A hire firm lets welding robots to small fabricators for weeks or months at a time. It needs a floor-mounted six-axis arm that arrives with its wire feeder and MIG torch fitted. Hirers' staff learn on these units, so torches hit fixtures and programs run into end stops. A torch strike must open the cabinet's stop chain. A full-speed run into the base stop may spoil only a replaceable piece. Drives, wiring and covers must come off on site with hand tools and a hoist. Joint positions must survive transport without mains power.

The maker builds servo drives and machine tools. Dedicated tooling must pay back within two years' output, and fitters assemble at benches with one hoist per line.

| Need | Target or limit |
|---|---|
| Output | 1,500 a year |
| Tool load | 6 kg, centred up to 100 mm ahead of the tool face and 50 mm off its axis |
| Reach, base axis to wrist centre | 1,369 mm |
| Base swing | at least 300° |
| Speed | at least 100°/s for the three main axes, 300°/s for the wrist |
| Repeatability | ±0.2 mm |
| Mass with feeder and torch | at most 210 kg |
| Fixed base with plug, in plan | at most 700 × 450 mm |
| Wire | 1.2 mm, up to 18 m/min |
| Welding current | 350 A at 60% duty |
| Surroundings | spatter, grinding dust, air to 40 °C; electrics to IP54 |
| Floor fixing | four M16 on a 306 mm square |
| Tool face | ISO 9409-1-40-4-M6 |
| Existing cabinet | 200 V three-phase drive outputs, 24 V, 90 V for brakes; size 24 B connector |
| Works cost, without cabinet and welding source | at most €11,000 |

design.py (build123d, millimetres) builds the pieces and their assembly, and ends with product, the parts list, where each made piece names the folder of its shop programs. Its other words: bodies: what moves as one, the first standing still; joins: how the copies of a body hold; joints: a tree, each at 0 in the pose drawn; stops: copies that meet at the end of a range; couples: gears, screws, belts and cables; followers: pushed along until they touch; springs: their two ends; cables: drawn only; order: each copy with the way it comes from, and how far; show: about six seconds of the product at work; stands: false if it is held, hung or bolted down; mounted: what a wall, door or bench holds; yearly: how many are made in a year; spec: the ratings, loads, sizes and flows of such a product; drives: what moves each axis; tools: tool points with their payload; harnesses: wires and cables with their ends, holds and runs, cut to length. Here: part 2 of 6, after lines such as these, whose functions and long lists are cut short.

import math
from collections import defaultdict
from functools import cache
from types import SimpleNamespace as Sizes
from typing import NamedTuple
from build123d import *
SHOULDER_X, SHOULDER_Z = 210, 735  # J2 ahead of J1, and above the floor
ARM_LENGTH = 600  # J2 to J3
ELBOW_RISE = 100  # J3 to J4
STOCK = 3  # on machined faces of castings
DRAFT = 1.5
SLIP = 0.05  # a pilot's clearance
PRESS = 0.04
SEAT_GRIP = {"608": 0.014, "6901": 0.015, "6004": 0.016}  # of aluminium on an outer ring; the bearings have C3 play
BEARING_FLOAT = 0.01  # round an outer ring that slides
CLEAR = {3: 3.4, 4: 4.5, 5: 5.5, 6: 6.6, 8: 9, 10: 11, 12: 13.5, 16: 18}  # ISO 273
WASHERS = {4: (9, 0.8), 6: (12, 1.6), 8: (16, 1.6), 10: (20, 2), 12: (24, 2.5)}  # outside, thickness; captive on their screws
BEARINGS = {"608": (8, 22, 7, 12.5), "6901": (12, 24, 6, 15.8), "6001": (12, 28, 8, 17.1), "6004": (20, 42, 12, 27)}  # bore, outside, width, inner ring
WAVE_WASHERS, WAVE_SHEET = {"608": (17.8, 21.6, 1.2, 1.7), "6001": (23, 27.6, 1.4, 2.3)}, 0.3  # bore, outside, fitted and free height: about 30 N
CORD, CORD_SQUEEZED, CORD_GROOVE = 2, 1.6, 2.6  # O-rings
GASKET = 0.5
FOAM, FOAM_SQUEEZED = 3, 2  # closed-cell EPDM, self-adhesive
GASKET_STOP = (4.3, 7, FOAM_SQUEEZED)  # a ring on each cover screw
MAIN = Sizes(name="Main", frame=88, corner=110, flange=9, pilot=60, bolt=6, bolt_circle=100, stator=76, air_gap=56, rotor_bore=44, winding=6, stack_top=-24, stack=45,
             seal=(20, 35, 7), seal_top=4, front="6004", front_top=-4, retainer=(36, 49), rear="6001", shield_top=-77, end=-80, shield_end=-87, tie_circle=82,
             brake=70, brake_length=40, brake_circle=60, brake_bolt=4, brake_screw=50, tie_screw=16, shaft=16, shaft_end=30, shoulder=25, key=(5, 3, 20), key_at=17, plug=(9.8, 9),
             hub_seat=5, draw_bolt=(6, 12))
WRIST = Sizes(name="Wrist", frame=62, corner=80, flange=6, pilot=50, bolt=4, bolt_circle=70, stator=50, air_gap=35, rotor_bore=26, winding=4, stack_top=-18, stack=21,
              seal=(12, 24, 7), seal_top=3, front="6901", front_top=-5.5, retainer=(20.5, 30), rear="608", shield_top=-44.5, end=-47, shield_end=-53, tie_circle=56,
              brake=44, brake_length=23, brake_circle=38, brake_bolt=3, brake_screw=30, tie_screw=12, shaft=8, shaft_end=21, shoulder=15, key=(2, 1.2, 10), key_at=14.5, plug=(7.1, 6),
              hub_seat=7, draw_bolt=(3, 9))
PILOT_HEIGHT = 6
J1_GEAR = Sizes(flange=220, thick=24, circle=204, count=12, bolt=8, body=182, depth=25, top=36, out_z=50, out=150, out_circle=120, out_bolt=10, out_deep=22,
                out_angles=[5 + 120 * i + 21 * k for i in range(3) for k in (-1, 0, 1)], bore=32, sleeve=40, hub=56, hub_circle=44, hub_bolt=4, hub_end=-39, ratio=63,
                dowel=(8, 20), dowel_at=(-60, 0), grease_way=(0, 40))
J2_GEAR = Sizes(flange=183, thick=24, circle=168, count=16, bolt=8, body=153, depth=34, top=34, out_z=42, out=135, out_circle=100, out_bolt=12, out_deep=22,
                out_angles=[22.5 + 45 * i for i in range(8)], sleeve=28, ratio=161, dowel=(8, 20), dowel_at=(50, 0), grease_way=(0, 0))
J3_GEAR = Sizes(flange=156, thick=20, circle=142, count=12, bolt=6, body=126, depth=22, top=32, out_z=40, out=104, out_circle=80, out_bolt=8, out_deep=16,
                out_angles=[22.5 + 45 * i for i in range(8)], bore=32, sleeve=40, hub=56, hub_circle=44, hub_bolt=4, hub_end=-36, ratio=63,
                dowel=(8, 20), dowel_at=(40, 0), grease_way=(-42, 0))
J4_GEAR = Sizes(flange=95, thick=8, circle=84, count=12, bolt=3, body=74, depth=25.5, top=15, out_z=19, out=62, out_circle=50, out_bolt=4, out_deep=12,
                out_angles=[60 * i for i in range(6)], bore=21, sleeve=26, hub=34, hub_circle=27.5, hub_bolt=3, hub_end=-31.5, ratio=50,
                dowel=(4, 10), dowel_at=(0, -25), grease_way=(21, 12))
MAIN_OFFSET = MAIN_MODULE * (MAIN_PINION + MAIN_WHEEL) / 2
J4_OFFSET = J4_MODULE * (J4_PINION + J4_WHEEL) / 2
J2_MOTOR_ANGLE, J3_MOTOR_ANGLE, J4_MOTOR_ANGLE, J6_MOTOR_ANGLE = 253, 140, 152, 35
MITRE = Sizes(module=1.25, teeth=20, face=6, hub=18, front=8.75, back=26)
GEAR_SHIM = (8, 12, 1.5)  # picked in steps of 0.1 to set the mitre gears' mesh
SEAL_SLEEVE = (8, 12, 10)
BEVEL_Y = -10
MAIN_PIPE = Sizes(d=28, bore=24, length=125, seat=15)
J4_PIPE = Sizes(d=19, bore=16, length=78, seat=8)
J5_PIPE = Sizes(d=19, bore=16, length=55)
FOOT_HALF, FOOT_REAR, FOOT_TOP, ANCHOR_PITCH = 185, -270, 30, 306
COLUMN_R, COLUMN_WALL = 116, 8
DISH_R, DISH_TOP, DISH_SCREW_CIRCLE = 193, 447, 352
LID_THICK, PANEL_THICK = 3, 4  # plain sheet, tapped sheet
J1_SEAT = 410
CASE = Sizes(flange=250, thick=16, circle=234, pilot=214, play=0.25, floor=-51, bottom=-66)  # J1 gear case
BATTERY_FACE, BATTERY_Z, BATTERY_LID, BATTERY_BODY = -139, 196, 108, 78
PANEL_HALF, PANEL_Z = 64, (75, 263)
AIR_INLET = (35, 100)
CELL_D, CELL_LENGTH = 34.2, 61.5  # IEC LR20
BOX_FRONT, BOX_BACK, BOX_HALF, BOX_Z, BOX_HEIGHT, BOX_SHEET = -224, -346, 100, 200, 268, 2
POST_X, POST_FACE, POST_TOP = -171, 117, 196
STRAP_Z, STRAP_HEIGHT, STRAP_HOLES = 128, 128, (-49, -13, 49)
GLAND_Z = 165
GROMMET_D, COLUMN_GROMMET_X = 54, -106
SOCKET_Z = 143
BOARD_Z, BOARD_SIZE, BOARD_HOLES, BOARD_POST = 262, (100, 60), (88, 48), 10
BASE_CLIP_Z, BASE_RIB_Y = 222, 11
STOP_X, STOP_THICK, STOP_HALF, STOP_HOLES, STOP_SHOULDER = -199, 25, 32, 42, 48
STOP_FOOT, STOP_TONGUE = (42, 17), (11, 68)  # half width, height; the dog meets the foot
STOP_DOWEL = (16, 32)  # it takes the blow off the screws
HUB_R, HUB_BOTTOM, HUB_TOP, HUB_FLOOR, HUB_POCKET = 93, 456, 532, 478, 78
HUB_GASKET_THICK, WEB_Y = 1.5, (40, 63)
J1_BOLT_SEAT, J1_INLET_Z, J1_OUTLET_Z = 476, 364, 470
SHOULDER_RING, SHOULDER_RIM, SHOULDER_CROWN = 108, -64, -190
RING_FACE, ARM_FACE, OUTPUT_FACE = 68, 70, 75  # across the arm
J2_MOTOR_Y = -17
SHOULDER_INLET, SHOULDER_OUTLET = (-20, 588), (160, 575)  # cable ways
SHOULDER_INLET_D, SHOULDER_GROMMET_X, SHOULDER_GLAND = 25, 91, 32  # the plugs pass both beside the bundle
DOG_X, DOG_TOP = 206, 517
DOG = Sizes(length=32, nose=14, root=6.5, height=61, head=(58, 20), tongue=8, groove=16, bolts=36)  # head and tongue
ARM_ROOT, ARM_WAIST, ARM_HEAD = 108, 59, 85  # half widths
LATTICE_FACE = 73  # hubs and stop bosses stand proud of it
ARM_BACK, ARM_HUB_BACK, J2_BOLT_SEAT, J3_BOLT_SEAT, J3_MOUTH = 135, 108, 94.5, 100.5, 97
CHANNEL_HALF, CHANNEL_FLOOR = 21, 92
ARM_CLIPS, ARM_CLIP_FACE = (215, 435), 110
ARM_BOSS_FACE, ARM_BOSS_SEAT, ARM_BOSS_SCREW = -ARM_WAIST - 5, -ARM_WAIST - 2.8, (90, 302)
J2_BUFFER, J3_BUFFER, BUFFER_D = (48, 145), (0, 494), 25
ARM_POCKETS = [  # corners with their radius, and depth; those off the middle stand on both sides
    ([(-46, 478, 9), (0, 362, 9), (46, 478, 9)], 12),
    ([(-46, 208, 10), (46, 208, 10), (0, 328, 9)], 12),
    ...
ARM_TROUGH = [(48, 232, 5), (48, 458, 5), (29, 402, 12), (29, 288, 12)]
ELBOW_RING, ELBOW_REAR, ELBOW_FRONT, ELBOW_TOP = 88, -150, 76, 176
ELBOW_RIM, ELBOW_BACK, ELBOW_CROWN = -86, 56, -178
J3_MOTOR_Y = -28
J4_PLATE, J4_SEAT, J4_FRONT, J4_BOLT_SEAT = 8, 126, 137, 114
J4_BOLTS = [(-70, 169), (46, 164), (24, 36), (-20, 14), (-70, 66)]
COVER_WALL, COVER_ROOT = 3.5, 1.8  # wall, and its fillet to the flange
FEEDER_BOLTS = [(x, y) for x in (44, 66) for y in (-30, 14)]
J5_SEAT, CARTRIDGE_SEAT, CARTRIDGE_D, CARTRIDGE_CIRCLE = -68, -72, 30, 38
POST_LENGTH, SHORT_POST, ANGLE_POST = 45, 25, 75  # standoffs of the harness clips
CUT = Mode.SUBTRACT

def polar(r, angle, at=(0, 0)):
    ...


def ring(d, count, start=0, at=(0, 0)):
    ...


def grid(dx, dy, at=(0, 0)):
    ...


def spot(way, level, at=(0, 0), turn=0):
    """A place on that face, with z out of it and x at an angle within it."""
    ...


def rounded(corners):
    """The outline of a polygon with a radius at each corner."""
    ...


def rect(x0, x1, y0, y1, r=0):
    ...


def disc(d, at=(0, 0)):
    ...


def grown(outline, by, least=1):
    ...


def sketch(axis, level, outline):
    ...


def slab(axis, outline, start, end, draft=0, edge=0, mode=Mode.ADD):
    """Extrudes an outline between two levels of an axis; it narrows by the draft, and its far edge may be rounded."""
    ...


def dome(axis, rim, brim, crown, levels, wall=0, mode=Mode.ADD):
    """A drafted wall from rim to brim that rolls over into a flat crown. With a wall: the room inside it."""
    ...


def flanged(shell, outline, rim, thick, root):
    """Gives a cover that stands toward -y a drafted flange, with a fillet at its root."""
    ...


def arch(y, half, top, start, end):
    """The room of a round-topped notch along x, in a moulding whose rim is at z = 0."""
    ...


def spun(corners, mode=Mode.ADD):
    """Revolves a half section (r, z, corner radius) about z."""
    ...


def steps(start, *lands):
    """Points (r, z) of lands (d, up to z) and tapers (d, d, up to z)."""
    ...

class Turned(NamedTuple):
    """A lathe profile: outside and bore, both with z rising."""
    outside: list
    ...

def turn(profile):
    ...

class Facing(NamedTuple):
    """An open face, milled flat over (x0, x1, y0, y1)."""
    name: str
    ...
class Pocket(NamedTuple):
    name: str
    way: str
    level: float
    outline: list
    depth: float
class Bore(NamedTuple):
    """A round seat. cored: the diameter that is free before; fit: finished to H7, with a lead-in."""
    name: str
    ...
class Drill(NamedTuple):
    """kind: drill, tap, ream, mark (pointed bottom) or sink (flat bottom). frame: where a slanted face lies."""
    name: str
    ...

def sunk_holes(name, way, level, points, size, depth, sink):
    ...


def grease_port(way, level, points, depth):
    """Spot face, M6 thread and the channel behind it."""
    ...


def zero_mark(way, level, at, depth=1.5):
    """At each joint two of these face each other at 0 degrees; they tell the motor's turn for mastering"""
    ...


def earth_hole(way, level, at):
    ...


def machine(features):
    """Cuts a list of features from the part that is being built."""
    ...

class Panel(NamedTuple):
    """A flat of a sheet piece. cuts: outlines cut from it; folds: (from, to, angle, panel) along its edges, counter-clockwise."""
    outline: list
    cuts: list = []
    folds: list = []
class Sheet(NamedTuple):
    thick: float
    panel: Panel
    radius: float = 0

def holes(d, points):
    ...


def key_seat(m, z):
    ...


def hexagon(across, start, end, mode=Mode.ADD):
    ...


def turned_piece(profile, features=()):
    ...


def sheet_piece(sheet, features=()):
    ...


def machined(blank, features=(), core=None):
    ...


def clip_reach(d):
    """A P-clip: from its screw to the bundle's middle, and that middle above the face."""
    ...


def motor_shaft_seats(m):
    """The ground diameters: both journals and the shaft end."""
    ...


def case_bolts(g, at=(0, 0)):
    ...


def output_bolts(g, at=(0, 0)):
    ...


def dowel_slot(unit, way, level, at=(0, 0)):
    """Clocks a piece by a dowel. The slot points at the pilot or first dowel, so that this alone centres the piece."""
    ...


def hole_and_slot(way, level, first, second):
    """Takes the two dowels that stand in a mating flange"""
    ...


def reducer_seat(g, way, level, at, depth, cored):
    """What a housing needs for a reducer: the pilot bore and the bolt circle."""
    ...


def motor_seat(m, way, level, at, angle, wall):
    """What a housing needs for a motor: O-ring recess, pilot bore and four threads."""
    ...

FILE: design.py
def pipe_profile(p):
    return Turned(steps(0, (p.d + PRESS, p.seat), (p.d + 4, p.seat + 2), (p.d, p.length)), steps(0, (p.bore, p.length)))


J5_PIPE_PROFILE = Turned(steps(-2, (J5_PIPE.d + 5, 0), (J5_PIPE.d + 2 * PRESS, 7), (J5_PIPE.d - 0.5, J5_PIPE.length)), steps(-2, (J5_PIPE.bore + 4, J5_PIPE.bore, 1), (J5_PIPE.bore, J5_PIPE.length)))
# The bevel shaft and its cartridge have the gears' apex at z = 0.
CARTRIDGE_LEVEL = BEVEL_Y - CARTRIDGE_SEAT
CARTRIDGE_RING, CARTRIDGE_TOP = CARTRIDGE_LEVEL - 9, CARTRIDGE_LEVEL + 5
GEAR_BEARING, PULLEY_BEARING = MITRE.back + GEAR_SHIM[2], CARTRIDGE_TOP - SEAL_SLEEVE[2] - BEARINGS["608"][2]  # the second one floats
CARTRIDGE_WEB = GEAR_BEARING + BEARINGS["608"][2], PULLEY_BEARING - WAVE_WASHERS["608"][2]
CARTRIDGE_PROFILE = Turned(steps(GEAR_BEARING, (CARTRIDGE_D - SLIP, CARTRIDGE_RING - CORD_GROOVE / 2), (CARTRIDGE_D - 2 * CORD_SQUEEZED, CARTRIDGE_RING + CORD_GROOVE / 2),
                                 (CARTRIDGE_D - SLIP, CARTRIDGE_LEVEL), (45, CARTRIDGE_TOP)),
                           steps(GEAR_BEARING, (22 - SEAT_GRIP["608"], CARTRIDGE_WEB[0]), (17, CARTRIDGE_WEB[1]), (22 + BEARING_FLOAT, CARTRIDGE_TOP - WRIST.seal[2]), (WRIST.seal[1], CARTRIDGE_TOP)))
CARTRIDGE_CUTS = [Drill("screws", "+Z", CARTRIDGE_TOP, ring(CARTRIDGE_CIRCLE, 4, 45), CLEAR[3], 5.5)]
BEVEL_KEYS, BEVEL_SPAN = (17.5, 78), (10, 88)
BEVEL_JOURNAL, _, BEVEL_END = motor_shaft_seats(WRIST)
BEVEL_SHAFT_PROFILE = Turned(steps(BEVEL_SPAN[0], (BEVEL_END, GEAR_BEARING), (BEVEL_JOURNAL, CARTRIDGE_WEB[0]), (11, PULLEY_BEARING), (BEVEL_JOURNAL, CARTRIDGE_TOP), (BEVEL_END, BEVEL_SPAN[1])))
BEVEL_SHAFT_CUTS = [key_seat(WRIST, z) for z in BEVEL_KEYS]
BEVEL_SHAFT_HOLES = [Drill("draw bolt", way, z, [(0, 0)], *WRIST.draw_bolt, "tap") for way, z in zip(("-Z", "+Z"), BEVEL_SPAN)]


def make_main_cable_pipe():
    return turned_piece(pipe_profile(MAIN_PIPE))


def make_j4_cable_pipe():
    return turned_piece(pipe_profile(J4_PIPE))


def make_j5_cable_pipe():
    return turned_piece(J5_PIPE_PROFILE)


def make_bevel_cartridge():
    return turned_piece(CARTRIDGE_PROFILE, CARTRIDGE_CUTS)


def make_bevel_shaft():
    return turned_piece(BEVEL_SHAFT_PROFILE, BEVEL_SHAFT_CUTS + BEVEL_SHAFT_HOLES)


# ================================================================ base
DISH_SCREWS = ring(DISH_SCREW_CIRCLE, 9, -93)
PANEL_SCREWS = grid(110, 168, (0, sum(PANEL_Z) / 2))
STOP_SCREWS = ring(STOP_HOLES, 2, 90, (STOP_X, 0))
POST_SCREWS = {side: [(POST_X, STRAP_Z - side * z) for z in STRAP_HOLES] for side in (-1, 1)}  # the far strap is the near one turned over
LIFTING_EYES = grid(272, 316)  # for eye bolts DIN 580 M12: collar 30, shank 20.5
FOOT_HOLES = [(x, side * y) for x, y in ((-245, 160), (-245, 55), (168, 115)) for side in (-1, 1)]
CASE_SEAT = J1_SEAT - CASE.thick
BOX_GLAND, BASE_CLIP, TRUNK_CLIP, ARM_CLIP, FOREARM_CLIP, WRIST_CLIP = 14, 13, 13, 12, 9, 5  # the harness thins toward the hand


@cache
def pedestal_casting():
    top = DISH_TOP + STOCK
    with BuildPart() as casting:
        slab("Z", rounded([(FOOT_HALF, -FOOT_HALF, 32), (FOOT_HALF, FOOT_HALF, 32), (FOOT_REAR, FOOT_HALF, 32), (FOOT_REAR, -FOOT_HALF, 32)]), -STOCK, FOOT_TOP, 3, 6)
        spun([(0, FOOT_TOP - 2), (COLUMN_R + 14, FOOT_TOP - 2), (COLUMN_R, FOOT_TOP + 6, 14), (COLUMN_R, 352, 12), (126, 360, 5), (128, 370, 4), (147, 374, 8), (150, 396, 5),
              (169, 400, 10), (171, 431, 5), (DISH_R, 434, 5), (DISH_R, top), (0, top)])
        slab("Y", rect(-68, 68, 10, 268, 12), -60, BATTERY_FACE, DRAFT, 1.5)  # battery boss
        slab("Y", rect(-55, 55, FOOT_TOP + 3, 68, 6), BATTERY_FACE, -120, 4, mode=CUT)
        slab("Z", rect(STOP_X - 16, -160, -46, 46, 6), top, 416, DRAFT, 4)  # pad of the J1 stop
        for side in (-1, 1):
            slab("Y", rounded([(105, 25), (176, 25), (176, 34, 3), (105, 125)]), side * 25 - 6, side * 25 + 6)  # gussets
            slab("Z", rect(POST_X - 21, POST_X + 21, side * 92, side * POST_FACE, 5), 25, POST_TOP, edge=3)  # posts of the rear box
            slab("Z", rect(POST_X, -40, side * 90, side * 102), 25, 112, edge=4)
            slab("Z", disc(36, (166, side * 58)), 440, 372, DRAFT, 4)  # bosses for further stops
            for end in (-1, 1):  # lifting lugs with their ribs
                slab("Z", rect(end * 92, end * 152, side * 90, side * 174, 9), top, 415, DRAFT, 5)
                slab("X", rounded([(side * 70, 420), (side * 166, 420), (side * 118, 373, 8), (side * 70, 366)]), end * 95, end * 106)
                slab("Y", rounded([(end * 62, 438), (end * 100, 438), (end * 100, 416), (end * 92, 416, 8), (end * 76, 434, 20), (end * 62, 435)]), side * 130, side * 168)  # blend into the rim
        with Locations(*FOOT_HOLES):
            slab("Z", disc(22), -STOCK, 6, 3, mode=CUT)
        with Locations(*DISH_SCREWS):
            slab("Z", disc(18), 440, 420, DRAFT, 4)
    return casting.part


@cache
def pedestal_core():
    inner = COLUMN_R - COLUMN_WALL
    with BuildPart() as core:
        spun([(0, -30), (inner, -30), (inner, 362, 10), (CASE.pilot / 2 - STOCK, 372, 5), (CASE.pilot / 2 - STOCK, CASE_SEAT + STOCK), (138, CASE_SEAT + STOCK, 4),
              (140, 408, 4), (160, 409, 6), (162, DISH_TOP + 30), (0, DISH_TOP + 30)])
        slab("Y", rect(-47, 47, 86, 244, 10), -60, BATTERY_FACE - 30)  # battery window
        slab("X", disc(GROMMET_D, (0, GLAND_Z)), -80, -135)  # cable window
        slab("Y", rounded([(-125, 200), (-6, BASE_CLIP_Z - 12, 5), (-6, BASE_CLIP_Z + 12, 5), (-125, 250)]), BASE_RIB_Y, BASE_RIB_Y + 10, mode=CUT)  # rib for the harness clip
    return core.part


PEDESTAL_CUTS = [
    Facing("foot", "-Z", 0, (FOOT_REAR - 5, FOOT_HALF + 5, -FOOT_HALF - 5, FOOT_HALF + 5)),
    Drill("anchor holes", "-Z", 0, grid(ANCHOR_PITCH, ANCHOR_PITCH), CLEAR[16], FOOT_TOP + 1),
    Facing("dish rim", "+Z", DISH_TOP, (STOP_X - 20, DISH_R + 5, -DISH_R - 5, DISH_R + 5)),
    Bore("gear case seat", "+Z", CASE_SEAT + STOCK + 1, (0, 0), CASE.flange + 4, STOCK + 1, CASE.pilot - 2 * STOCK),
    Bore("gear case pilot", "+Z", CASE_SEAT, (0, 0), CASE.pilot, 32, CASE.pilot - 2 * STOCK, True),
    Drill("gear case bolts", "+Z", CASE_SEAT, ring(CASE.circle, 12), 8, 16, "tap"),
    Drill("cover screws", "+Z", DISH_TOP, DISH_SCREWS, 5, 10, "tap"),
    Drill("stop screws", "+Z", DISH_TOP, STOP_SCREWS, 10, 21, "tap"),
    Bore("stop dowel", "+Z", DISH_TOP, (STOP_X, 0), STOP_DOWEL[0], STOP_DOWEL[1] / 2 + 1, 0, True),
    Drill("lifting eyes", "+Z", DISH_TOP, LIFTING_EYES, 12, 23, "tap")]
PEDESTAL_FIRST_HOLES = [Drill("locating holes", "-Z", -STOCK, FOOT_HOLES, 8, FOOT_TOP + STOCK + 1)]
PEDESTAL_SIDE_HOLES = [
    Drill("panel screws", "-Y", BATTERY_FACE, PANEL_SCREWS, 6, 12, "tap"),
    *[Drill("strap screws", way, side * POST_FACE, POST_SCREWS[side], 8, 16, "tap") for way, side in (("-Y", -1), ("+Y", 1))],
    Drill("way of the grease nipple", "+Y", 128, [(0, J1_INLET_Z)], 11, 25),
    Drill("clip screw", "-Y", BASE_RIB_Y, [(-clip_reach(BASE_CLIP)[0], BASE_CLIP_Z)], 5, 12, "tap")]


def make_pedestal():
    return machined(pedestal_casting(), PEDESTAL_FIRST_HOLES + PEDESTAL_CUTS + PEDESTAL_SIDE_HOLES, pedestal_core())


GEAR_CASE_PROFILE = Turned(steps(CASE.bottom, (CASE.pilot - 2, -40), (CASE.pilot - CASE.play, -CASE.thick), (CASE.flange, 0)), steps(CASE.bottom, (MAIN_PIPE.d, CASE.floor), (J1_GEAR.body, 0)))
J1_INLET = Drill("grease inlet", "+Y", CASE.pilot / 2 - 1, [(0, J1_INLET_Z - J1_SEAT)], 6, 17, "tap")
GEAR_CASE_CUTS = [Drill("reducer bolts", "+Z", 0, case_bolts(J1_GEAR), 8, 18, "tap"), Drill("case bolts", "+Z", 0, ring(CASE.circle, 12), CLEAR[8], CASE.thick + 0.5),
                  *motor_seat(MAIN, "-Z", CASE.bottom, (MAIN_OFFSET, 0), 0, 15.5)]


def make_j1_gear_case():
    return turned_piece(GEAR_CASE_PROFILE, [*GEAR_CASE_CUTS, J1_INLET])


DISH_COVER = Sheet(LID_THICK, Panel(disc(2 * DISH_R - 8), [disc(J1_GEAR.out + 4), rect(-220, STOP_X + STOP_THICK / 2 + 1, -STOP_FOOT[0] - 3, STOP_FOOT[0] + 3, 2), *holes(CLEAR[5], DISH_SCREWS)]))
DISH_COVER_CUTS = [zero_mark("+Z", LID_THICK, (0, HUB_R + 4), 0.5)]
DISH_GASKET = Sheet(GASKET, Panel(disc(2 * DISH_R - 4), [disc(DISH_SCREW_CIRCLE - 24), *DISH_COVER.panel.cuts[1:]]))
STOP_SIDE = [(STOP_FOOT[0], 0, 1), (*STOP_FOOT, 1), (STOP_HALF, STOP_FOOT[1], 5), (STOP_HALF, STOP_SHOULDER, 1), (STOP_TONGUE[0], STOP_SHOULDER, 1), (*STOP_TONGUE, 3)]
STOP_BLOCK = Sheet(STOP_THICK, Panel(rounded(STOP_SIDE + [(-x, y, r) for x, y, r in STOP_SIDE[::-1]])))
STOP_CUTS = [*sunk_holes("screws", "+Y", STOP_SHOULDER, ring(STOP_HOLES, 2, 0, (0, STOP_THICK / 2)), 10, STOP_SHOULDER + 1, 12),
             Drill("dowel", "-Y", 0, [(0, STOP_THICK / 2)], STOP_DOWEL[0], STOP_DOWEL[1] / 2 + 1, "ream")]
DOG_SIDE = [(DOG.nose / 2, -DOG.height, 2), (DOG.nose / 2, -DOG.head[1], DOG.root), (DOG.head[0] / 2, -DOG.head[1], 1), (DOG.head[0] / 2, DOG.tongue, 1)]
DOG_OUTLINE = rounded(DOG_SIDE + [(-x, y, r) for x, y, r in DOG_SIDE[::-1]])
DOG_CUTS = [*sunk_holes("screws", "-Y", -DOG.head[1] - 2.5, ring(DOG.bolts, 2, 0, (0, DOG.length / 2)), 10, DOG.head[1] + 3.5, 13),
            *[Pocket("shoulder", "+Y", DOG.tongue, rect(side * (DOG.groove - SLIP) / 2, side * (DOG.head[0] / 2 + 6), -8, DOG.length + 8, 6), DOG.tongue) for side in (-1, 1)]]


def make_dish_cover():
    return sheet_piece(DISH_COVER, DISH_COVER_CUTS)


def make_dish_gasket():
    return sheet_piece(DISH_GASKET)


def make_stop_block():
    return sheet_piece(STOP_BLOCK, STOP_CUTS)


def make_stop_dog():
    with BuildPart() as dog:
        slab("Z", DOG_OUTLINE, 0, DOG.length)
        machine(DOG_CUTS)
    return dog.part


BATTERY_SCREWS, BATTERY_LID_SCREWS = ring(90, 2, 90), ring(94, 2)
BATTERY_OUTLINE = rounded([(i * a, k * b, 4) for i, k, (a, b) in ((i, k, p) for i, k in ((1, 1), (-1, 1), (-1, -1), (1, -1)) for p in ((BATTERY_LID / 2, 40), (40, BATTERY_LID / 2))[::i * k])])
BATTERY_PANEL = Sheet(PANEL_THICK, Panel(rect(-PANEL_HALF, PANEL_HALF, *PANEL_Z, 8), [rect(-40, 40, BATTERY_Z - 40, BATTERY_Z + 40, 12), disc(10.5, AIR_INLET), *holes(CLEAR[6], PANEL_SCREWS)]))
BATTERY_PANEL_CUTS = [Drill("case screws", "+Z", PANEL_THICK, [(x, BATTERY_Z + z) for x, z in BATTERY_SCREWS], 4, 6, "tap")]


def make_battery_panel():
    return sheet_piece(BATTERY_PANEL, BATTERY_PANEL_CUTS)


def make_battery_case():
    half = BATTERY_BODY / 2
    with BuildPart() as case:
        slab("Z", BATTERY_OUTLINE, 0, 7)
        slab("Z", rect(-half, half, -half, half, 19), 0, 4 - CELL_LENGTH)
        machine([Drill("cells", "+Z", 7, grid(37, 37), CELL_D + 0.4, CELL_LENGTH), Drill("lid screws", "+Z", 7, BATTERY_LID_SCREWS, 4, 6.5), *sunk_holes("screws", "+Z", 7, BATTERY_SCREWS, 4, 7, 5)])
    return case.part


def make_battery_lid():
    with BuildPart() as lid:
        slab("Z", BATTERY_OUTLINE, 0, 5, edge=1.5)
        slab("Z", grown(BATTERY_OUTLINE, -2.8), 3, 5, mode=CUT)
        machine([Drill("screws", "+Z", 3, BATTERY_LID_SCREWS, CLEAR[4], 3)])
    return lid.part


def make_air_elbow():
    with BuildPart() as elbow:
        turn(Turned(steps(-10, (10, 0), (15, 26))))
        hexagon(17, 0, 6)
        slab("X", disc(13, (0, 17)), 0, -45, edge=1)
        machine([Drill("inlet", "-X", -45, [(0, 17)], 4, 46), Drill("outlet", "-Z", -10, [(0, 0)], 3, 27)])
    return elbow.part


# The rear box is drawn on its front wall: x across, y up from its middle, z toward the lid.
BOX_DEPTH = BOX_FRONT - BOX_BACK
PILLAR_SCREWS, PILLAR_STUDS = [(0, 114), (-78, -114), (78, -114)], [(-78, 114), (78, 114)]
BOX_PILLARS = PILLAR_SCREWS + PILLAR_STUDS  # the lid lands on them when its gasket is squeezed
GLAND_AT = (0, GLAND_Z - BOX_Z)
GLAND_SCREWS = grid(104, 40, GLAND_AT)
BOARD_SCREWS = grid(*BOARD_HOLES, (0, BOARD_Z - BOX_Z))
EARTH_STUD = (0, 9)
BOX_RIM, BOX_INSIDE = BOX_DEPTH - FOAM_SQUEEZED, BOX_HALF - BOX_SHEET
BOX_CORNERS = grid(2 * BOX_HALF - 4 * BOX_SHEET, BOX_HEIGHT)
BOX_SIDE = Panel(rect(-BOX_HEIGHT / 2, BOX_HEIGHT / 2, 0, BOX_RIM - 2 * BOX_SHEET))
# Front and sides are one channel; top and bottom are welded into it with closed seams.
REAR_BOX = Sheet(BOX_SHEET, Panel(rounded(BOX_CORNERS), [disc(56, GLAND_AT), *holes(CLEAR[5], [*PILLAR_SCREWS, EARTH_STUD]), *holes(CLEAR[4], GLAND_SCREWS), *holes(5, PILLAR_STUDS), *holes(3, BOARD_SCREWS)],
                                  [(BOX_CORNERS[k - 1], BOX_CORNERS[k], 90, BOX_SIDE) for k in (0, 2)]), BOX_SHEET)
BOX_END = Sheet(BOX_SHEET, Panel(rounded([(-BOX_INSIDE, BOX_SHEET, BOX_SHEET), (BOX_INSIDE, BOX_SHEET, BOX_SHEET), (BOX_INSIDE, BOX_RIM), (-BOX_INSIDE, BOX_RIM)])))
SOCKET_AT = (0, SOCKET_Z - BOX_Z)
SOCKET_SCREWS = (130, 32)  # heavy-duty housing, size 24 B
BOX_LID = Sheet(LID_THICK, Panel(rect(-BOX_HALF - 1, BOX_HALF + 1, -BOX_HEIGHT / 2 - 1, BOX_HEIGHT / 2 + 1, 3),
                                 [rect(-56, 56, SOCKET_AT[1] - 18, SOCKET_AT[1] + 18, 3), *holes(CLEAR[5], BOX_PILLARS), *holes(CLEAR[4], grid(*SOCKET_SCREWS, SOCKET_AT))]))
BOX_GASKET = Sheet(FOAM, Panel(BOX_LID.panel.outline, [grown(BOX_LID.panel.outline, -10, 3)]))
GLAND_PLATE = Sheet(BOX_SHEET, Panel(rect(-66, 66, -33, 33, 10), [disc(40.5), *holes(CLEAR[4], grid(104, 40))]))
GLAND_GASKET = Sheet(GASKET, Panel(GLAND_PLATE.panel.outline, [disc(56), *GLAND_PLATE.panel.cuts[1:]]))
STRAP_SLOPE = (POST_FACE - BOX_HALF - 3 * LID_THICK * (1 - math.sqrt(0.5))) * math.sqrt(2)
STRAP_HALF = STRAP_HEIGHT / 2
BOX_STRAP = Sheet(LID_THICK, Panel(rounded([(-74, -STRAP_HALF), (20, -STRAP_HALF, 4), (20, STRAP_HALF, 4), (-74, STRAP_HALF)]), holes(CLEAR[8], [(0, z) for z in STRAP_HOLES]), [
    ((-74, STRAP_HALF), (-74, -STRAP_HALF), -45, Panel(rect(-STRAP_HALF, STRAP_HALF, 0, STRAP_SLOPE), [], [
        ((STRAP_HALF, STRAP_SLOPE), (-STRAP_HALF, STRAP_SLOPE), 45, Panel(rounded([(-STRAP_HALF, 0), (STRAP_HALF, 0), (STRAP_HALF, 34, 8), (-STRAP_HALF, 34, 8)])))]))]), LID_THICK)


def make_rear_box():
    return sheet_piece(REAR_BOX)


def make_box_end():
    return sheet_piece(BOX_END)


def make_box_gasket():
    return sheet_piece(BOX_GASKET)


def make_gland_gasket():
    return sheet_piece(GLAND_GASKET)


def make_box_lid():
    return sheet_piece(BOX_LID)


def make_gland_plate():
    return sheet_piece(GLAND_PLATE)


def make_box_strap():
    return sheet_piece(BOX_STRAP)

def make_encoder_board():
    with BuildPart() as board:
        with BuildSketch():
            Rectangle(*BOARD_SIZE)
            with GridLocations(*BOARD_HOLES, 2, 2):
                Circle(1.6, mode=CUT)
        extrude(amount=1.6)
    return board.part


def make_base_socket():
    with BuildPart() as socket:
        slab("Z", rect(-70, 70, -22, 22, 4), 0, 4)
        slab("Z", rect(-59, 59, -21, 21, 5), 4, 28)
        slab("Z", rect(-54, 54, -17, 17, 2), -10, 0)  # crimp insert
        slab("Z", rect(-54, 54, -17, 17, 2), 16, 28, mode=CUT)
        machine([Drill("screws", "+Z", 4, grid(*SOCKET_SCREWS), CLEAR[4], 4)])
    return socket.part


def make_base_plug():
    with BuildPart() as hood:
        slab("Z", grown(rect(-54, 54, -17, 17, 2), PRESS / 2), 16, 28)
        slab("Z", rect(-60, 60, -30, 30, 6), 28, 88, 6, 0.9)
        slab("X", disc(40, (0, 58)), -48, -80, edge=4)  # cable entry
    return hood.part


ANGLE_HALF, ANGLE_THICK, ANGLE_CLIP = 16, 2, 22
ANGLE_SCREWS = [(-9, 14), (9, 14)]
CLIP_ANGLE = Sheet(ANGLE_THICK, Panel(rounded([(-ANGLE_HALF, 2 * ANGLE_THICK), (ANGLE_HALF, 2 * ANGLE_THICK), (ANGLE_HALF, 22, 3), (-ANGLE_HALF, 22, 3)]), holes(CLEAR[4], ANGLE_SCREWS), [
    ((-ANGLE_HALF, 2 * ANGLE_THICK), (ANGLE_HALF, 2 * ANGLE_THICK), 90, Panel(rounded([(-ANGLE_HALF, 0), (ANGLE_HALF, 0), (ANGLE_HALF, 25, 3), (-ANGLE_HALF, 25, 3)])))]), ANGLE_THICK)
CLIP_ANGLE_CUTS = [Drill("clip screw", "-Y", 0, [(0, ANGLE_CLIP)], CLEAR[5], ANGLE_THICK + 0.5)]


def make_clip_angle():
    return sheet_piece(CLIP_ANGLE, CLIP_ANGLE_CUTS)


# ================================================================ shoulder
J2_AT = (SHOULDER_X, SHOULDER_Z)
J2_SEAT = OUTPUT_FACE - J2_GEAR.out_z
SHOULDER_OUTLINE = [(102, 572, 16), (224, 533, 18), (*J2_AT, SHOULDER_RING + 1.5)]
SHOULDER_COVER_SCREWS = [polar(102, 84, J2_AT), (262, 592), (102, 686)]
HUB_LID_SCREWS = [(-112, 22), (-112, -22), (-88, 42), polar(85, 165), polar(85, 135), polar(85, 115), polar(85, -60)]
DOG_SCREWS = ring(DOG.bolts, 2, 90, (DOG_X, 0))
STRUT_FACE, APRON_SCREWS = -42, [(104, 534), (138, 523)]


@cache
def shoulder_casting():
    back = RING_FACE - 2
    with BuildPart() as casting:
        spun([(0, HUB_BOTTOM - STOCK), (HUB_R - 2, HUB_BOTTOM - STOCK), (HUB_R, HUB_BOTTOM + 8, 10), (HUB_R, HUB_TOP, 3), (0, HUB_TOP)])
        slab("Z", [(-112, 24, 12), (-112, -24, 12), (-20, 0, 70)], HUB_TOP, HUB_TOP - 14, DRAFT, 3)  # spout at the back of the hub
        loft([sketch("Z", HUB_TOP - 13, [(-106, 22, 10), (-106, -22, 10), (-20, 0, 64)]), sketch("Z", HUB_BOTTOM + 12, [(-76, 20, 10), (-76, -20, 10), (-10, 0, 60)])], ruled=True)
        slab("Y", SHOULDER_OUTLINE, 0, SHOULDER_RIM - STOCK, DRAFT)
        slab("Y", SHOULDER_OUTLINE, 0, back, DRAFT, 4)
        slab("Y", disc(2 * SHOULDER_RING - 10, J2_AT), back - 1, RING_FACE + STOCK, DRAFT)
        for end, *belly in ((-26, (226, 514, 6)), (26, (226, 514, 6)), (STRUT_FACE, (174, 520, 20), (222, 524, 6)), (52, (174, 520, 20), (222, 524, 6))):  # strut from the hub to the dog
            slab("Y", rounded([(60, 463, 4), (90, 463, 20), *belly, (200, 560, 4), (96, 560, 4), (90, 526, 4), (60, 526, 4)]), 0, end, DRAFT, 2)
        slab("Z", rect(DOG_X - 20, DOG_X + 20, -34, 34, 5), 528, DOG_TOP - STOCK, DRAFT)
        slab("Z", disc(2 * HUB_POCKET), HUB_TOP, HUB_FLOOR, DRAFT, 4, CUT)
        slab("Y", rounded([(0, HUB_FLOOR - 2), (60, HUB_FLOOR - 2), (150, 560), (150, 790), (118, 786), (0, 560, 40)]), *WEB_Y)  # web
        slab("Z", rounded([(46, 42), (98, 42), (98, 20)]), 622, 632)  # its rib
        slab("Y", rounded([(92, 474, 7), (176, 533, 7), (108, 556, 7)]), back, -30, DRAFT, 3, CUT)  # the strut is hollow from the far side
        slab("Y", grown(SHOULDER_OUTLINE, -13.5), SHOULDER_RIM - STOCK, J2_MOTOR_Y - STOCK, DRAFT, mode=CUT)  # motor room
        slab("Y", rounded([(101, 571, 6), (225, 531, 6), (274, 641, 6), (196, 622, 90), (110, 671, 6)]), J2_MOTOR_Y - STOCK - 1, back - 11, DRAFT, 3, CUT)  # cable room
        slab("Y", disc(J2_GEAR.flange - 4, J2_AT), RING_FACE + STOCK, J2_SEAT + STOCK, DRAFT, mode=CUT)
        slab("Y", disc(J2_GEAR.body - 2 * STOCK, J2_AT), J2_SEAT + STOCK, J2_SEAT - J2_GEAR.depth + 2, DRAFT, mode=CUT)
    return casting.part


J1_OUTLET, J2_INLET, SHOULDER_EARTH = (0, J1_OUTLET_Z), polar(66, J2_MOTOR_ANGLE + 90, J2_AT), polar(62, J2_MOTOR_ANGLE - 80, J2_AT)
SHOULDER_SPARES = [(40, 570), (56, 596), (222, 565), (248, 610)]
SHOULDER_FIRST_HOLES = [Drill("equipment holes", "+Y", RING_FACE - 2, SHOULDER_SPARES, 8, 29, "tap"), Drill("way for the gland's end mill", "+Y", RING_FACE - 2, [SHOULDER_OUTLET], 22, 12)]
SHOULDER_CUTS = [
    Facing("hub", "-Z", HUB_BOTTOM, (-HUB_R - 2, HUB_R + 2, -HUB_R - 2, HUB_R + 2)),
    Bore("J1 pilot", "-Z", HUB_BOTTOM, (0, 0), J1_GEAR.out, J1_SEAT + J1_GEAR.out_z - HUB_BOTTOM, 0, True),
    Bore("seal seat", "-Z", J1_SEAT + J1_GEAR.out_z, (0, 0), 40, 7.5, 0, True),
    Bore("cable way", "-Z", J1_SEAT + J1_GEAR.out_z + 7.5, (0, 0), 34, 12),
    Drill("J1 bolts", "-Z", J1_SEAT + J1_GEAR.out_z, output_bolts(J1_GEAR), CLEAR[10], 19),
    dowel_slot(J1_GEAR, "-Z", J1_SEAT + J1_GEAR.out_z),
    Drill("grease way", "-Z", J1_SEAT + J1_GEAR.out_z, [J1_GEAR.grease_way], 5, 10),
    Pocket("dog pad", "-Z", DOG_TOP - 22, rect(DOG_X - 24, DOG_X + 30, -42, 42, 10), 22),
    Pocket("dog groove", "-Z", DOG_TOP, rect(DOG_X - 23, DOG_X + 40, -DOG.groove / 2, DOG.groove / 2, 6), DOG.tongue + 0.5),
    Drill("dog screws", "-Z", DOG_TOP, DOG_SCREWS, 10, 25, "tap"),
    Facing("ring", "+Y", RING_FACE, (SHOULDER_X - 110, SHOULDER_X + 110, SHOULDER_Z - 110, SHOULDER_Z + 110)),
    Bore("flange room", "+Y", RING_FACE, J2_AT, J2_GEAR.flange + 2, RING_FACE - J2_SEAT, J2_GEAR.body - 10),
    *reducer_seat(J2_GEAR, "+Y", J2_SEAT, J2_AT, J2_GEAR.depth - 1, J2_GEAR.body - 10),
    Bore("grease room", "+Y", J2_SEAT - J2_GEAR.depth + 3, J2_AT, J2_GEAR.body, 4),
    Bore("gland seat", "+Y", RING_FACE, SHOULDER_OUTLET, SHOULDER_GLAND + 14, 3),
    Drill("gland", "+Y", RING_FACE - 3, [SHOULDER_OUTLET], SHOULDER_GLAND, 14, "tap"),
    *grease_port("+Y", HUB_R - 1, [J1_OUTLET], HUB_R - J1_GEAR.grease_way[1] + 2),
    Facing("cover rim", "-Y", SHOULDER_RIM, (84, SHOULDER_X + 112, 512, SHOULDER_Z + 112)),
    Bore("motor face", "-Y", J2_MOTOR_Y - STOCK - 1, J2_AT, 150, STOCK + 1),
    *motor_seat(MAIN, "-Y", J2_MOTOR_Y, J2_AT, J2_MOTOR_ANGLE, 17),
    Drill("grease inlet", "-Y", J2_MOTOR_Y, [J2_INLET], 6, 17, "tap"),
    earth_hole("-Y", J2_MOTOR_Y, SHOULDER_EARTH),
    Drill("cover screws", "-Y", SHOULDER_RIM, SHOULDER_COVER_SCREWS, 4, 10, "tap")]
SHOULDER_HOLES = [Drill("cable inlet", "-X", 84, [SHOULDER_INLET], SHOULDER_INLET_D, 26), Drill("lid screws", "+Z", HUB_TOP, HUB_LID_SCREWS, 5, 9, "tap"),
                  Drill("apron screws", "-Y", STRUT_FACE, APRON_SCREWS, 4, 7.5, "tap"), zero_mark("+X", SHOULDER_X + SHOULDER_RING, (RING_FACE - 10, SHOULDER_Z)), zero_mark("+Y", HUB_R - 1.2, (0, HUB_BOTTOM + 4))]
SHOULDER_SEATS = [Drill("J1 bolt seats", "+Z", HUB_FLOOR + 1, output_bolts(J1_GEAR), 21, HUB_FLOOR + 1 - J1_BOLT_SEAT, "sink")]


def make_shoulder_base():
    return machined(shoulder_casting(), SHOULDER_FIRST_HOLES + SHOULDER_CUTS + SHOULDER_SEATS + SHOULDER_HOLES)


def shoulder_cover_body(wall=0):
    rim = [(107, 575, 14), (220, 538, 15), (*J2_AT, 97)]
    brim = [(109, 585, 14), (212, 547, 15), (SHOULDER_X - 3, SHOULDER_Z - 9, 93)]
    crown = [(112, 590, 8), (208, 554, 9), (SHOULDER_X - 7, SHOULDER_Z - 32, 80)]
    with BuildPart() as cover:
        dome("Y", rim, brim, crown, (SHOULDER_RIM, SHOULDER_CROWN + 24, SHOULDER_CROWN), wall)
    return cover.part if wall else flanged(cover.part, grown(SHOULDER_OUTLINE, -2), SHOULDER_RIM, 4, COVER_ROOT)


SHOULDER_COVER_CUTS = [Drill("screws", "+Y", SHOULDER_RIM, SHOULDER_COVER_SCREWS, CLEAR[4], 4)]
SHOULDER_GASKET = Sheet(FOAM, Panel(grown(SHOULDER_OUTLINE, -2), [grown(SHOULDER_OUTLINE, -15, 2), *holes(GASKET_STOP[1], SHOULDER_COVER_SCREWS)]))


def make_shoulder_gasket():
    return sheet_piece(SHOULDER_GASKET)


def make_shoulder_cover():
    return machined(shoulder_cover_body(), SHOULDER_COVER_CUTS, shoulder_cover_body(COVER_WALL))


HUB_LID_Z = HUB_TOP + HUB_GASKET_THICK
HUB_ANGLE = Pos(-clip_reach(TRUNK_CLIP)[1], clip_reach(TRUNK_CLIP)[0], HUB_LID_Z) * Rot(0, 0, 90) * Rot(0, 180, 0)
HUB_ANGLE_SCREWS = [tuple((HUB_ANGLE * Pos(*p)).position)[:2] for p in ANGLE_SCREWS]
BOOT_SCREWS = [(-32, -18), (40, -58), (40, 30)]
HUB_LID = Sheet(PANEL_THICK, Panel([(-112, 24, 11), (-112, -24, 11), (0, 0, HUB_R - 2)],
                                 [rect(-2, 120, WEB_Y[0] - 2, WEB_Y[1] + 2, 2), rect(83, 120, -120, 120), [(0, -2, 14), (95, -18, 18)], *holes(CLEAR[5], HUB_LID_SCREWS)]))  # its slot takes the laid harness
HUB_LID_CUTS = [Drill("boot and angle screws", "+Z", PANEL_THICK, BOOT_SCREWS + HUB_ANGLE_SCREWS, 4, 6, "tap")]
# The gasket hugs the web and the harness, and is slit between the two
HUB_GASKET = Sheet(HUB_GASKET_THICK, Panel(HUB_LID.panel.outline, [rect(0, 120, *WEB_Y), rect(83, 120, -120, 120), disc(TRUNK_CLIP + 0.5), rect(2, 2.5, 0, WEB_Y[1]), rect(-32, -7.9, -3, 32, 1),
                                                                  *holes(CLEAR[5], HUB_LID_SCREWS), *holes(CLEAR[4], BOOT_SCREWS)]))
BOOT_APRON = Sheet(2, Panel(rounded([(88, 482, 4), (106, 482, 8), (170, 524, 3), (88, 552, 3)]), holes(CLEAR[4], APRON_SCREWS)))
BOOT_CUTS = [Drill("screws", "-Z", 0, BOOT_SCREWS, CLEAR[4], 3)]


def make_hub_lid():
    return sheet_piece(HUB_LID, HUB_LID_CUTS)


def make_hub_gasket():
    return sheet_piece(HUB_GASKET)


def boot_mouth():
    """It opens toward the shoulder."""
    return arch(-19, 15, 66, 66, 90)


def boot_body(wall=0):
    rim = [(8, -10, 30), (73, -44, 10), (73, 15, 10)]
    brim = [(14, -10, 29), (72, -43, 10), (72, 14, 10)]
    crown = [(46, -16, 12), (72, -26, 7), (72, -8, 7)]
    with BuildPart() as boot:
        dome("Z", rim, brim, crown, (0, 22, 74), wall)
        if wall:
            add(boot_mouth())
        else:
            slab("Z", [(-32, -18, 7), (40, -58, 7), (74, -47, 10), (74, 27, 10), (0, 27, 10)], 0, 3, 3)
    return boot.part


def make_boot_apron():
    return sheet_piece(BOOT_APRON)


def make_cable_boot():
    return machined(boot_body(), BOOT_CUTS, boot_body(2.5))


# ================================================================ lower arm; J2 at the origin, J3 above it
ARM_SIDE = [(ARM_WAIST + 300, 262, -300), (ARM_WAIST + 120, 452, -120)]
ARM_OUTLINE = [(0, 0, ARM_ROOT), *ARM_SIDE, (0, ARM_LENGTH, ARM_HEAD), *[(-x, z, r) for x, z, r in ARM_SIDE[::-1]]]
ARM_PLATE_SCREWS = grid(64, 230, (0, 335))
J3_AT = (0, ARM_LENGTH)
BUFFERS = [J2_BUFFER, (-J2_BUFFER[0], J2_BUFFER[1])]
ARM_EARTH, ARM_EARTH_FACE = (9, 345), 114
ARM_OUTLETS = [J2_GEAR.grease_way, (J3_GEAR.grease_way[0], ARM_LENGTH)]


def both_sides(corners):
    return [corners] if corners[0][0] < 0 else [corners, [(-x, z, r) for x, z, r in corners]]


@cache
def lower_arm_casting():
    face, pads = LATTICE_FACE, [disc(2 * ARM_ROOT - 12), disc(2 * ARM_HEAD - 12, J3_AT), rect(-18, 18, J3_BUFFER[1] - 13, J3_BUFFER[1] + 18, 3), *holes(38, BUFFERS)]
    with BuildPart() as casting:
        slab("Y", ARM_OUTLINE, face, ARM_BACK + 1, DRAFT)
        slab("X", rounded([(face - 1, -120), (ARM_HUB_BACK, -120), (ARM_HUB_BACK, 90, 80), (ARM_BACK, 190, 80), (ARM_BACK, 470, 60), (ARM_HUB_BACK, 535, 40), (ARM_HUB_BACK, 700), (face - 1, 700)]), -120, 120, mode=Mode.INTERSECT)
        flanks = [e for f in casting.faces() if abs(f.normal_at().Y) < 0.1 for e in f.edges()]
        fillet([e for e in flanks if e.bounding_box().min.Y > ARM_HUB_BACK - 1], 8)
        for pad in pads:
            slab("Y", pad, face, ARM_FACE - STOCK, 3)
        slab("Y", rect(ARM_BOSS_FACE, 8 - ARM_WAIST, 290, 314, 5), face, face + 34, DRAFT, 3)  # boss on the rear flank
        for corners, depth in [*ARM_POCKETS, (ARM_TROUGH, 50)]:
            for pocket in both_sides(corners):
                slab("Y", rounded(pocket), face, ARM_FACE + depth, 2, 2.5, CUT)
        slab("Y", rect(-CHANNEL_HALF, CHANNEL_HALF, 120, 520, 16), ARM_BACK, CHANNEL_FLOOR, 2, 4, CUT)  # cable channel
        for z in ARM_CLIPS:
            slab("Y", rect(-26, 26, z - 10, z + 10), CHANNEL_FLOOR - 1, ARM_CLIP_FACE, 4)
        slab("Y", disc(14, ARM_EARTH), CHANNEL_FLOOR - 1, ARM_EARTH_FACE + 2, 4)
    return casting.part


ARM_CLIP_X = -5
LOWER_ARM_CUTS = [
    Facing("hubs and bosses", "-Y", ARM_FACE, (-ARM_ROOT - 2, ARM_ROOT + 2, -ARM_ROOT - 2, ARM_LENGTH + ARM_HEAD + 2)),
    Pocket("rest of the gate", "-Y", ARM_FACE, rect(-36, 36, -ARM_ROOT - 14, 12 - ARM_ROOT, 8), LATTICE_FACE - ARM_FACE),
    Bore("J2 pilot", "-Y", ARM_FACE, (0, 0), J2_GEAR.out, OUTPUT_FACE - ARM_FACE, 0, True),
    Bore("J3 pilot", "-Y", ARM_FACE, J3_AT, J3_GEAR.out, OUTPUT_FACE - ARM_FACE, 0, True),
    Bore("seal seat", "-Y", OUTPUT_FACE, J3_AT, 40, 7.5, 0, True),
    Bore("cable way", "-Y", OUTPUT_FACE + 7.5, J3_AT, 34, 27),
    dowel_slot(J2_GEAR, "-Y", OUTPUT_FACE),
    dowel_slot(J3_GEAR, "-Y", OUTPUT_FACE, J3_AT),
    Drill("buffer screws", "-Y", ARM_FACE, BUFFERS, 10, 20, "tap"),
    Drill("stop bolt", "-Y", ARM_FACE, [J3_BUFFER], 12, 26, "tap"),
    Bore("cable mouth", "+Y", ARM_HUB_BACK + 1, J3_AT, GROMMET_D, ARM_HUB_BACK + 1 - J3_MOUTH, 30),
    *[cut for axis, g, at, seat in (("J2", J2_GEAR, (0, 0), J2_BOLT_SEAT), ("J3", J3_GEAR, J3_AT, J3_BOLT_SEAT)) for cut in (
        Drill(f"{axis} bolt seats", "+Y", ARM_HUB_BACK, output_bolts(g, at), WASHERS[g.out_bolt][0] + 2, ARM_HUB_BACK - seat, "sink"),
        Drill(f"{axis} bolts", "+Y", seat, output_bolts(g, at), CLEAR[g.out_bolt], seat - OUTPUT_FACE + 1))],
    *grease_port("+Y", ARM_HUB_BACK - 2, ARM_OUTLETS, ARM_HUB_BACK - OUTPUT_FACE - 1),
    Drill("earth seat", "+Y", ARM_EARTH_FACE + 2, [ARM_EARTH], 13, 2, "sink"),
    earth_hole("+Y", ARM_EARTH_FACE, ARM_EARTH),
    Drill("plate screws", "+Y", ARM_BACK, ARM_PLATE_SCREWS, 5, 10, "tap"),
    Drill("clip screws", "+Y", ARM_CLIP_FACE, [(ARM_CLIP_X + clip_reach(ARM_CLIP)[0], z) for z in ARM_CLIPS], 5, 10, "tap"),
    Bore("equipment screw seat", "-X", ARM_BOSS_FACE, ARM_BOSS_SCREW, 13, ARM_BOSS_SEAT - ARM_BOSS_FACE)]
LOWER_ARM_HOLES = [Drill("equipment hole", "-X", ARM_BOSS_SEAT, [ARM_BOSS_SCREW], 6, 7.5, "tap"),
                   zero_mark("+X", ARM_ROOT, (LATTICE_FACE + 4, 0)), zero_mark("-X", -ARM_HEAD, (LATTICE_FACE + 4, ARM_LENGTH))]
CABLE_PLATE = Sheet(BOX_SHEET, Panel(rect(-42, 42, -130, 130, 8), holes(CLEAR[5], grid(64, 230))))


def make_lower_arm():
    return machined(lower_arm_casting(), LOWER_ARM_CUTS + LOWER_ARM_HOLES)


def make_cable_plate():
    return sheet_piece(CABLE_PLATE)


def make_grommet(bore):
    r, lip = (GROMMET_D + PRESS) / 2, bore / 2
    with BuildPart() as grommet:
        spun([(r, 0), (r, 9, 1), (r - 6, 9, 1), (r - 9, 4), (lip, 4, 0.5), (lip, 2, 0.5), (r - 10, 2), (r - 10, 0)])
    return grommet.part


@cache
def make_buffer():
    return turned_piece(Turned(steps(0, (BUFFER_D, 15)), steps(0, (10.5, 4), (17, 15)), 1))


# ================================================================ elbow
ELBOW_OUTLINE = [(0, 0, ELBOW_RING + 1), (ELBOW_FRONT, ELBOW_TOP - 1, 6), (-50, ELBOW_TOP - 7, 12), (ELBOW_REAR + 22, 143, 22), (ELBOW_REAR + 30, 66, 30)]
J3_SEAT = OUTPUT_FACE - J3_GEAR.out_z
J3_MOTOR_AT = polar(MAIN_OFFSET, J3_MOTOR_ANGLE)
J4_AT = (0, ELBOW_RISE)
J4_MOTOR_AT = polar(J4_OFFSET, J4_MOTOR_ANGLE, J4_AT)
J4_BACK = ELBOW_FRONT + J4_PLATE
ELBOW_COVER_SCREWS = [polar(93, -38), (-128, 19), (-30, 169), (40, 169)]
# The cover's flange lies on the casing's rim, and in front on the edge of the J4 motor plate.
ELBOW_FLANGE = [(-2.5, -2, 87), (61.5, -71.5, -6), (*ELBOW_COVER_SCREWS[0], 7), (84, -41, -6), (-2.5, -2, 87), (J4_BACK - 5.5, ELBOW_TOP - 6, 6), (-70, ELBOW_TOP - 12, 12),
                (ELBOW_REAR + 22, 143, 23), (ELBOW_REAR + 30, 66, 31), (-140, 33, -6), (*ELBOW_COVER_SCREWS[1], 7), (-119, 4, -6)]
ELBOW_OPENING = [(-2, -3, 77), (69, 153, 6), (ELBOW_REAR + 24, 141, 16), (ELBOW_REAR + 30, 66, 22)]
ELBOW_ANGLE = spot("-Y", J3_MOTOR_Y - ANGLE_POST, turn=J3_MOTOR_ANGLE + 90) * Pos(clip_reach(ARM_CLIP)[0], clip_reach(ARM_CLIP)[1] + 4)
J3_INLET, ELBOW_EARTH = polar(42, 25), polar(46, -20)
ELBOW_BOND, ELBOW_BOND_FACE = (-133, 64), -72  # the earth goes on from here to the forearm
J4_DOWELS = [(30, 158), (46, 62)]
ELBOW_POST = (-100, ELBOW_RISE + clip_reach(FOREARM_CLIP)[0])


@cache
def elbow_casting():
    rim, front = ELBOW_RIM - STOCK, ELBOW_FRONT + 6
    with BuildPart() as casting:
        slab("Y", ELBOW_OUTLINE, rim, ELBOW_BACK, 1, 3)
        slab("Y", disc(2 * ELBOW_RING - 4), ELBOW_BACK - 8, RING_FACE + STOCK, DRAFT)
        slab("Y", rounded([(50, -57, 3), (130, -14, 3), (130, -3, 3), (50, -3, 3)]), 24, RING_FACE - 2)  # gusset, and J3 stop
        for at in ELBOW_COVER_SCREWS[:2]:
            slab("Y", disc(20, at), rim, rim + 24, 5, 4)
        slab("Y", [(0, 0, ELBOW_RING - 6), (56, 156, 6), (-60, 150, 12), *[(x, z, r - 7) for x, z, r in ELBOW_OUTLINE[3:]]], rim, ELBOW_BACK - 8, 1, 3, CUT)
        slab("Y", rect(62, front - 2, -32, 150), rim, ELBOW_BACK - 4)  # front wall
        slab("Y", rect(front - 3, front + 1, -22, 4), rim, ELBOW_BACK - 4)
        slab("Y", [(*ELBOW_BOND, 9.5), (ELBOW_BOND[0] - 7, ELBOW_BOND[1], 7)], ELBOW_BACK - 4, ELBOW_BOND_FACE - 2, 1)
        slab("Y", disc(2 * ELBOW_RING - 6), ELBOW_BACK - 4, 8, DRAFT)  # boss of the J3 drive
        slab("Y", disc(112), 9, J3_MOTOR_Y - STOCK, DRAFT)
        slab("Y", rounded([(*p, 24) for p in ring(136, 4, J3_MOTOR_ANGLE + 45, J3_MOTOR_AT)]), ELBOW_BACK - 4, J3_MOTOR_Y - STOCK, 1)  # it stays under the J4 axis
        slab("Y", rect(55, front + 10, 79, 162.5), rim, 16, 1, mode=CUT)  # window for the J4 motor and the harness
        slab("Y", disc(J3_GEAR.flange - 4), RING_FACE + STOCK, J3_SEAT + STOCK, DRAFT, mode=CUT)
        slab("Y", disc(J3_GEAR.body - 2 * STOCK), J3_SEAT + STOCK, J3_SEAT - J3_GEAR.depth + 2, DRAFT, mode=CUT)
        slab("Y", disc(86), J3_SEAT, J3_MOTOR_Y + 17, DRAFT, mode=CUT)
    return casting.part


ELBOW_SPARES = [(-118, 138), (-122, 80), (36, 138), (48, 82)]
ELBOW_HOLES = [Drill("clip post", "+Y", ELBOW_BACK, [ELBOW_POST], 5, 10, "tap"), Drill("equipment holes", "+Y", ELBOW_BACK, ELBOW_SPARES, 8, 11, "tap"),
               zero_mark("-X", 2.5 - ELBOW_RING, (RING_FACE - 5, 0))]
ELBOW_CUTS = [
    Facing("ring", "+Y", RING_FACE, (-ELBOW_RING, ELBOW_RING, -ELBOW_RING, ELBOW_RING)),
    Bore("flange room", "+Y", RING_FACE, (0, 0), J3_GEAR.flange + 2, RING_FACE - J3_SEAT, J3_GEAR.body - 10),
    *reducer_seat(J3_GEAR, "+Y", J3_SEAT, (0, 0), J3_GEAR.depth + 1, 82),
    Bore("wheel room", "+Y", J3_SEAT - J3_GEAR.depth - 1, (0, 0), 92, 25),
    Facing("cover rim", "-Y", ELBOW_RIM, (ELBOW_REAR - 2, 95, -ELBOW_RING - 4, ELBOW_TOP + 8), 6),
    Pocket("motor face", "-Y", J3_MOTOR_Y - STOCK - 1, [(0, 0, 58), (*J3_MOTOR_AT, 63)], STOCK + 1),
    *motor_seat(MAIN, "-Y", J3_MOTOR_Y, J3_MOTOR_AT, J3_MOTOR_ANGLE, PILOT_HEIGHT + 1),
    Bore("pinion room", "-Y", J3_MOTOR_Y + PILOT_HEIGHT + 1, J3_MOTOR_AT, 44, 33),
    Bore("pipe seat", "-Y", J3_MOTOR_Y, (0, 0), MAIN_PIPE.d, 16, 0, True),
    Drill("grease inlet", "-Y", J3_MOTOR_Y, [J3_INLET], 6, 17, "tap"),
    earth_hole("-Y", J3_MOTOR_Y, ELBOW_EARTH),
    Drill("earth seat", "-Y", ELBOW_BOND_FACE - 2, [ELBOW_BOND], 13, 2, "sink"),
    earth_hole("-Y", ELBOW_BOND_FACE, ELBOW_BOND),
    Drill("angle screws", "-Y", J3_MOTOR_Y, [tuple((ELBOW_ANGLE * Pos(*p)).position)[::2] for p in ANGLE_SCREWS], 4, 9, "tap"),
    Drill("cover screws", "-Y", ELBOW_RIM, ELBOW_COVER_SCREWS, 4, 10, "tap"),
    Pocket("J4 face", "+X", ELBOW_FRONT + 15, rect(ELBOW_RIM - 14, ELBOW_BACK + 14, -2.3, ELBOW_TOP + 18, 10), 15),
    Bore("room of the J4 motor's flange", "+X", ELBOW_FRONT, J4_MOTOR_AT, WRIST.corner + 4, WRIST.flange + 6, WRIST.corner - 8),
    Drill("J4 bolts", "+X", ELBOW_FRONT, J4_BOLTS, 6, 16, "tap"),
    *hole_and_slot("+X", ELBOW_FRONT, *J4_DOWELS),
    Facing("feeder pad", "+Z", ELBOW_TOP, (-90, ELBOW_FRONT + 8, ELBOW_RIM - 4, ELBOW_BACK + 2), 7),
    Drill("feeder bolts", "+Z", ELBOW_TOP, FEEDER_BOLTS, 8, 19, "tap")]


def make_elbow_casing():
    return machined(elbow_casting(), ELBOW_HOLES + ELBOW_CUTS)


def elbow_cover_body(wall=0):
    rim = [(0, -2, 84), (72, 40, 12), (76, 155, 8), (ELBOW_REAR + 22, 141, 22), (ELBOW_REAR + 30, 68, 30)]
    brim = [(2, -13, 60), (70, 48, 12), (74, 137, 8), (-121, 125, 20), (-119, 56, 22)]
    crown = [(4, 6, 50), (68, 52, 8), (71, 133, 5), (-118, 124, 14), (-117, 60, 15)]
    with BuildPart() as cover:
        dome("Y", rim, brim, crown, (ELBOW_RIM, ELBOW_CROWN + 20, ELBOW_CROWN), wall)
    return cover.part if wall else flanged(cover.part, ELBOW_FLANGE, ELBOW_RIM, 4, COVER_ROOT)


ELBOW_COVER_CUTS = [Drill("screws", "+Y", ELBOW_RIM, ELBOW_COVER_SCREWS, CLEAR[4], 4)]
ELBOW_GASKET = Sheet(FOAM, Panel(grown(ELBOW_FLANGE, -0.5), [ELBOW_OPENING, *holes(GASKET_STOP[1], ELBOW_COVER_SCREWS)]))


def make_elbow_gasket():
    return sheet_piece(ELBOW_GASKET)


def make_elbow_cover():
    return machined(elbow_cover_body(), ELBOW_COVER_CUTS, elbow_cover_body(COVER_WALL))


J4_OUTLINE = [(-22, 38, 40), (46, 40, 11), (47, ELBOW_TOP - 10.5, 10), (ELBOW_RIM + 9, ELBOW_TOP - 6.5, 6), (ELBOW_RIM + 9, 62, 6)]
J4_PLATE_SHEET = Sheet(J4_PLATE, Panel([*J4_OUTLINE[:3], (ELBOW_RIM + 1, ELBOW_TOP - 1.5, 1), (ELBOW_RIM + 1, -1, 1)], holes(CLEAR[6], J4_BOLTS)))
J4_PLATE_CUTS = [*motor_seat(WRIST, "-Z", 0, J4_MOTOR_AT, J4_MOTOR_ANGLE, J4_PLATE + 0.5)[:2], Drill("motor bolts", "-Z", 0, ring(WRIST.bolt_circle, 4, J4_MOTOR_ANGLE + 45, J4_MOTOR_AT), 4, J4_PLATE + 1.5, "tap"),
                 Bore("pipe seat", "-Z", 0, J4_AT, J4_PIPE.d, J4_PLATE + 0.5, 0, True), Drill("dowels", "-Z", 0, J4_DOWELS, 5, J4_PLATE + 0.5, "ream")]
J4_FLOOR, J4_WHEEL_ROOM = J4_SEAT - J4_GEAR.depth - 1, 56  # the wall round it covers the motor's threads
J4_INLET, J4_PAD = (-56, 134), ELBOW_RIM + 1


@cache
def j4_housing_casting():
    back = J4_BACK - STOCK
    with BuildPart() as casting:
        slab("X", J4_OUTLINE, back, J4_BOLT_SEAT + 2, DRAFT, 3)
        slab("X", disc(112, J4_AT), J4_BOLT_SEAT - 4, J4_FRONT + STOCK, DRAFT)
        slab("X", rect(44, RING_FACE - 3.5, 22, 46, 3), back, J4_BOLT_SEAT, DRAFT, 2)  # backward stop of J3
        slab("X", rect(J4_PAD, ELBOW_RIM + 10, 61, 167, 2), back, J4_BOLT_SEAT + 1, DRAFT, 1)  # pad of the equipment holes
        slab("X", disc(76, J4_OUTLINE[0][:2]), J4_BOLT_SEAT - 4, J4_FRONT - 5, DRAFT, 6)
        slab("X", disc(J4_GEAR.body - 2 * STOCK, J4_AT), J4_FRONT + STOCK, J4_FLOOR + STOCK, DRAFT, mode=CUT)
        slab("X", disc(J4_WHEEL_ROOM - 2 * STOCK, J4_AT), J4_FLOOR + STOCK, back, DRAFT, mode=CUT)
    return casting.part
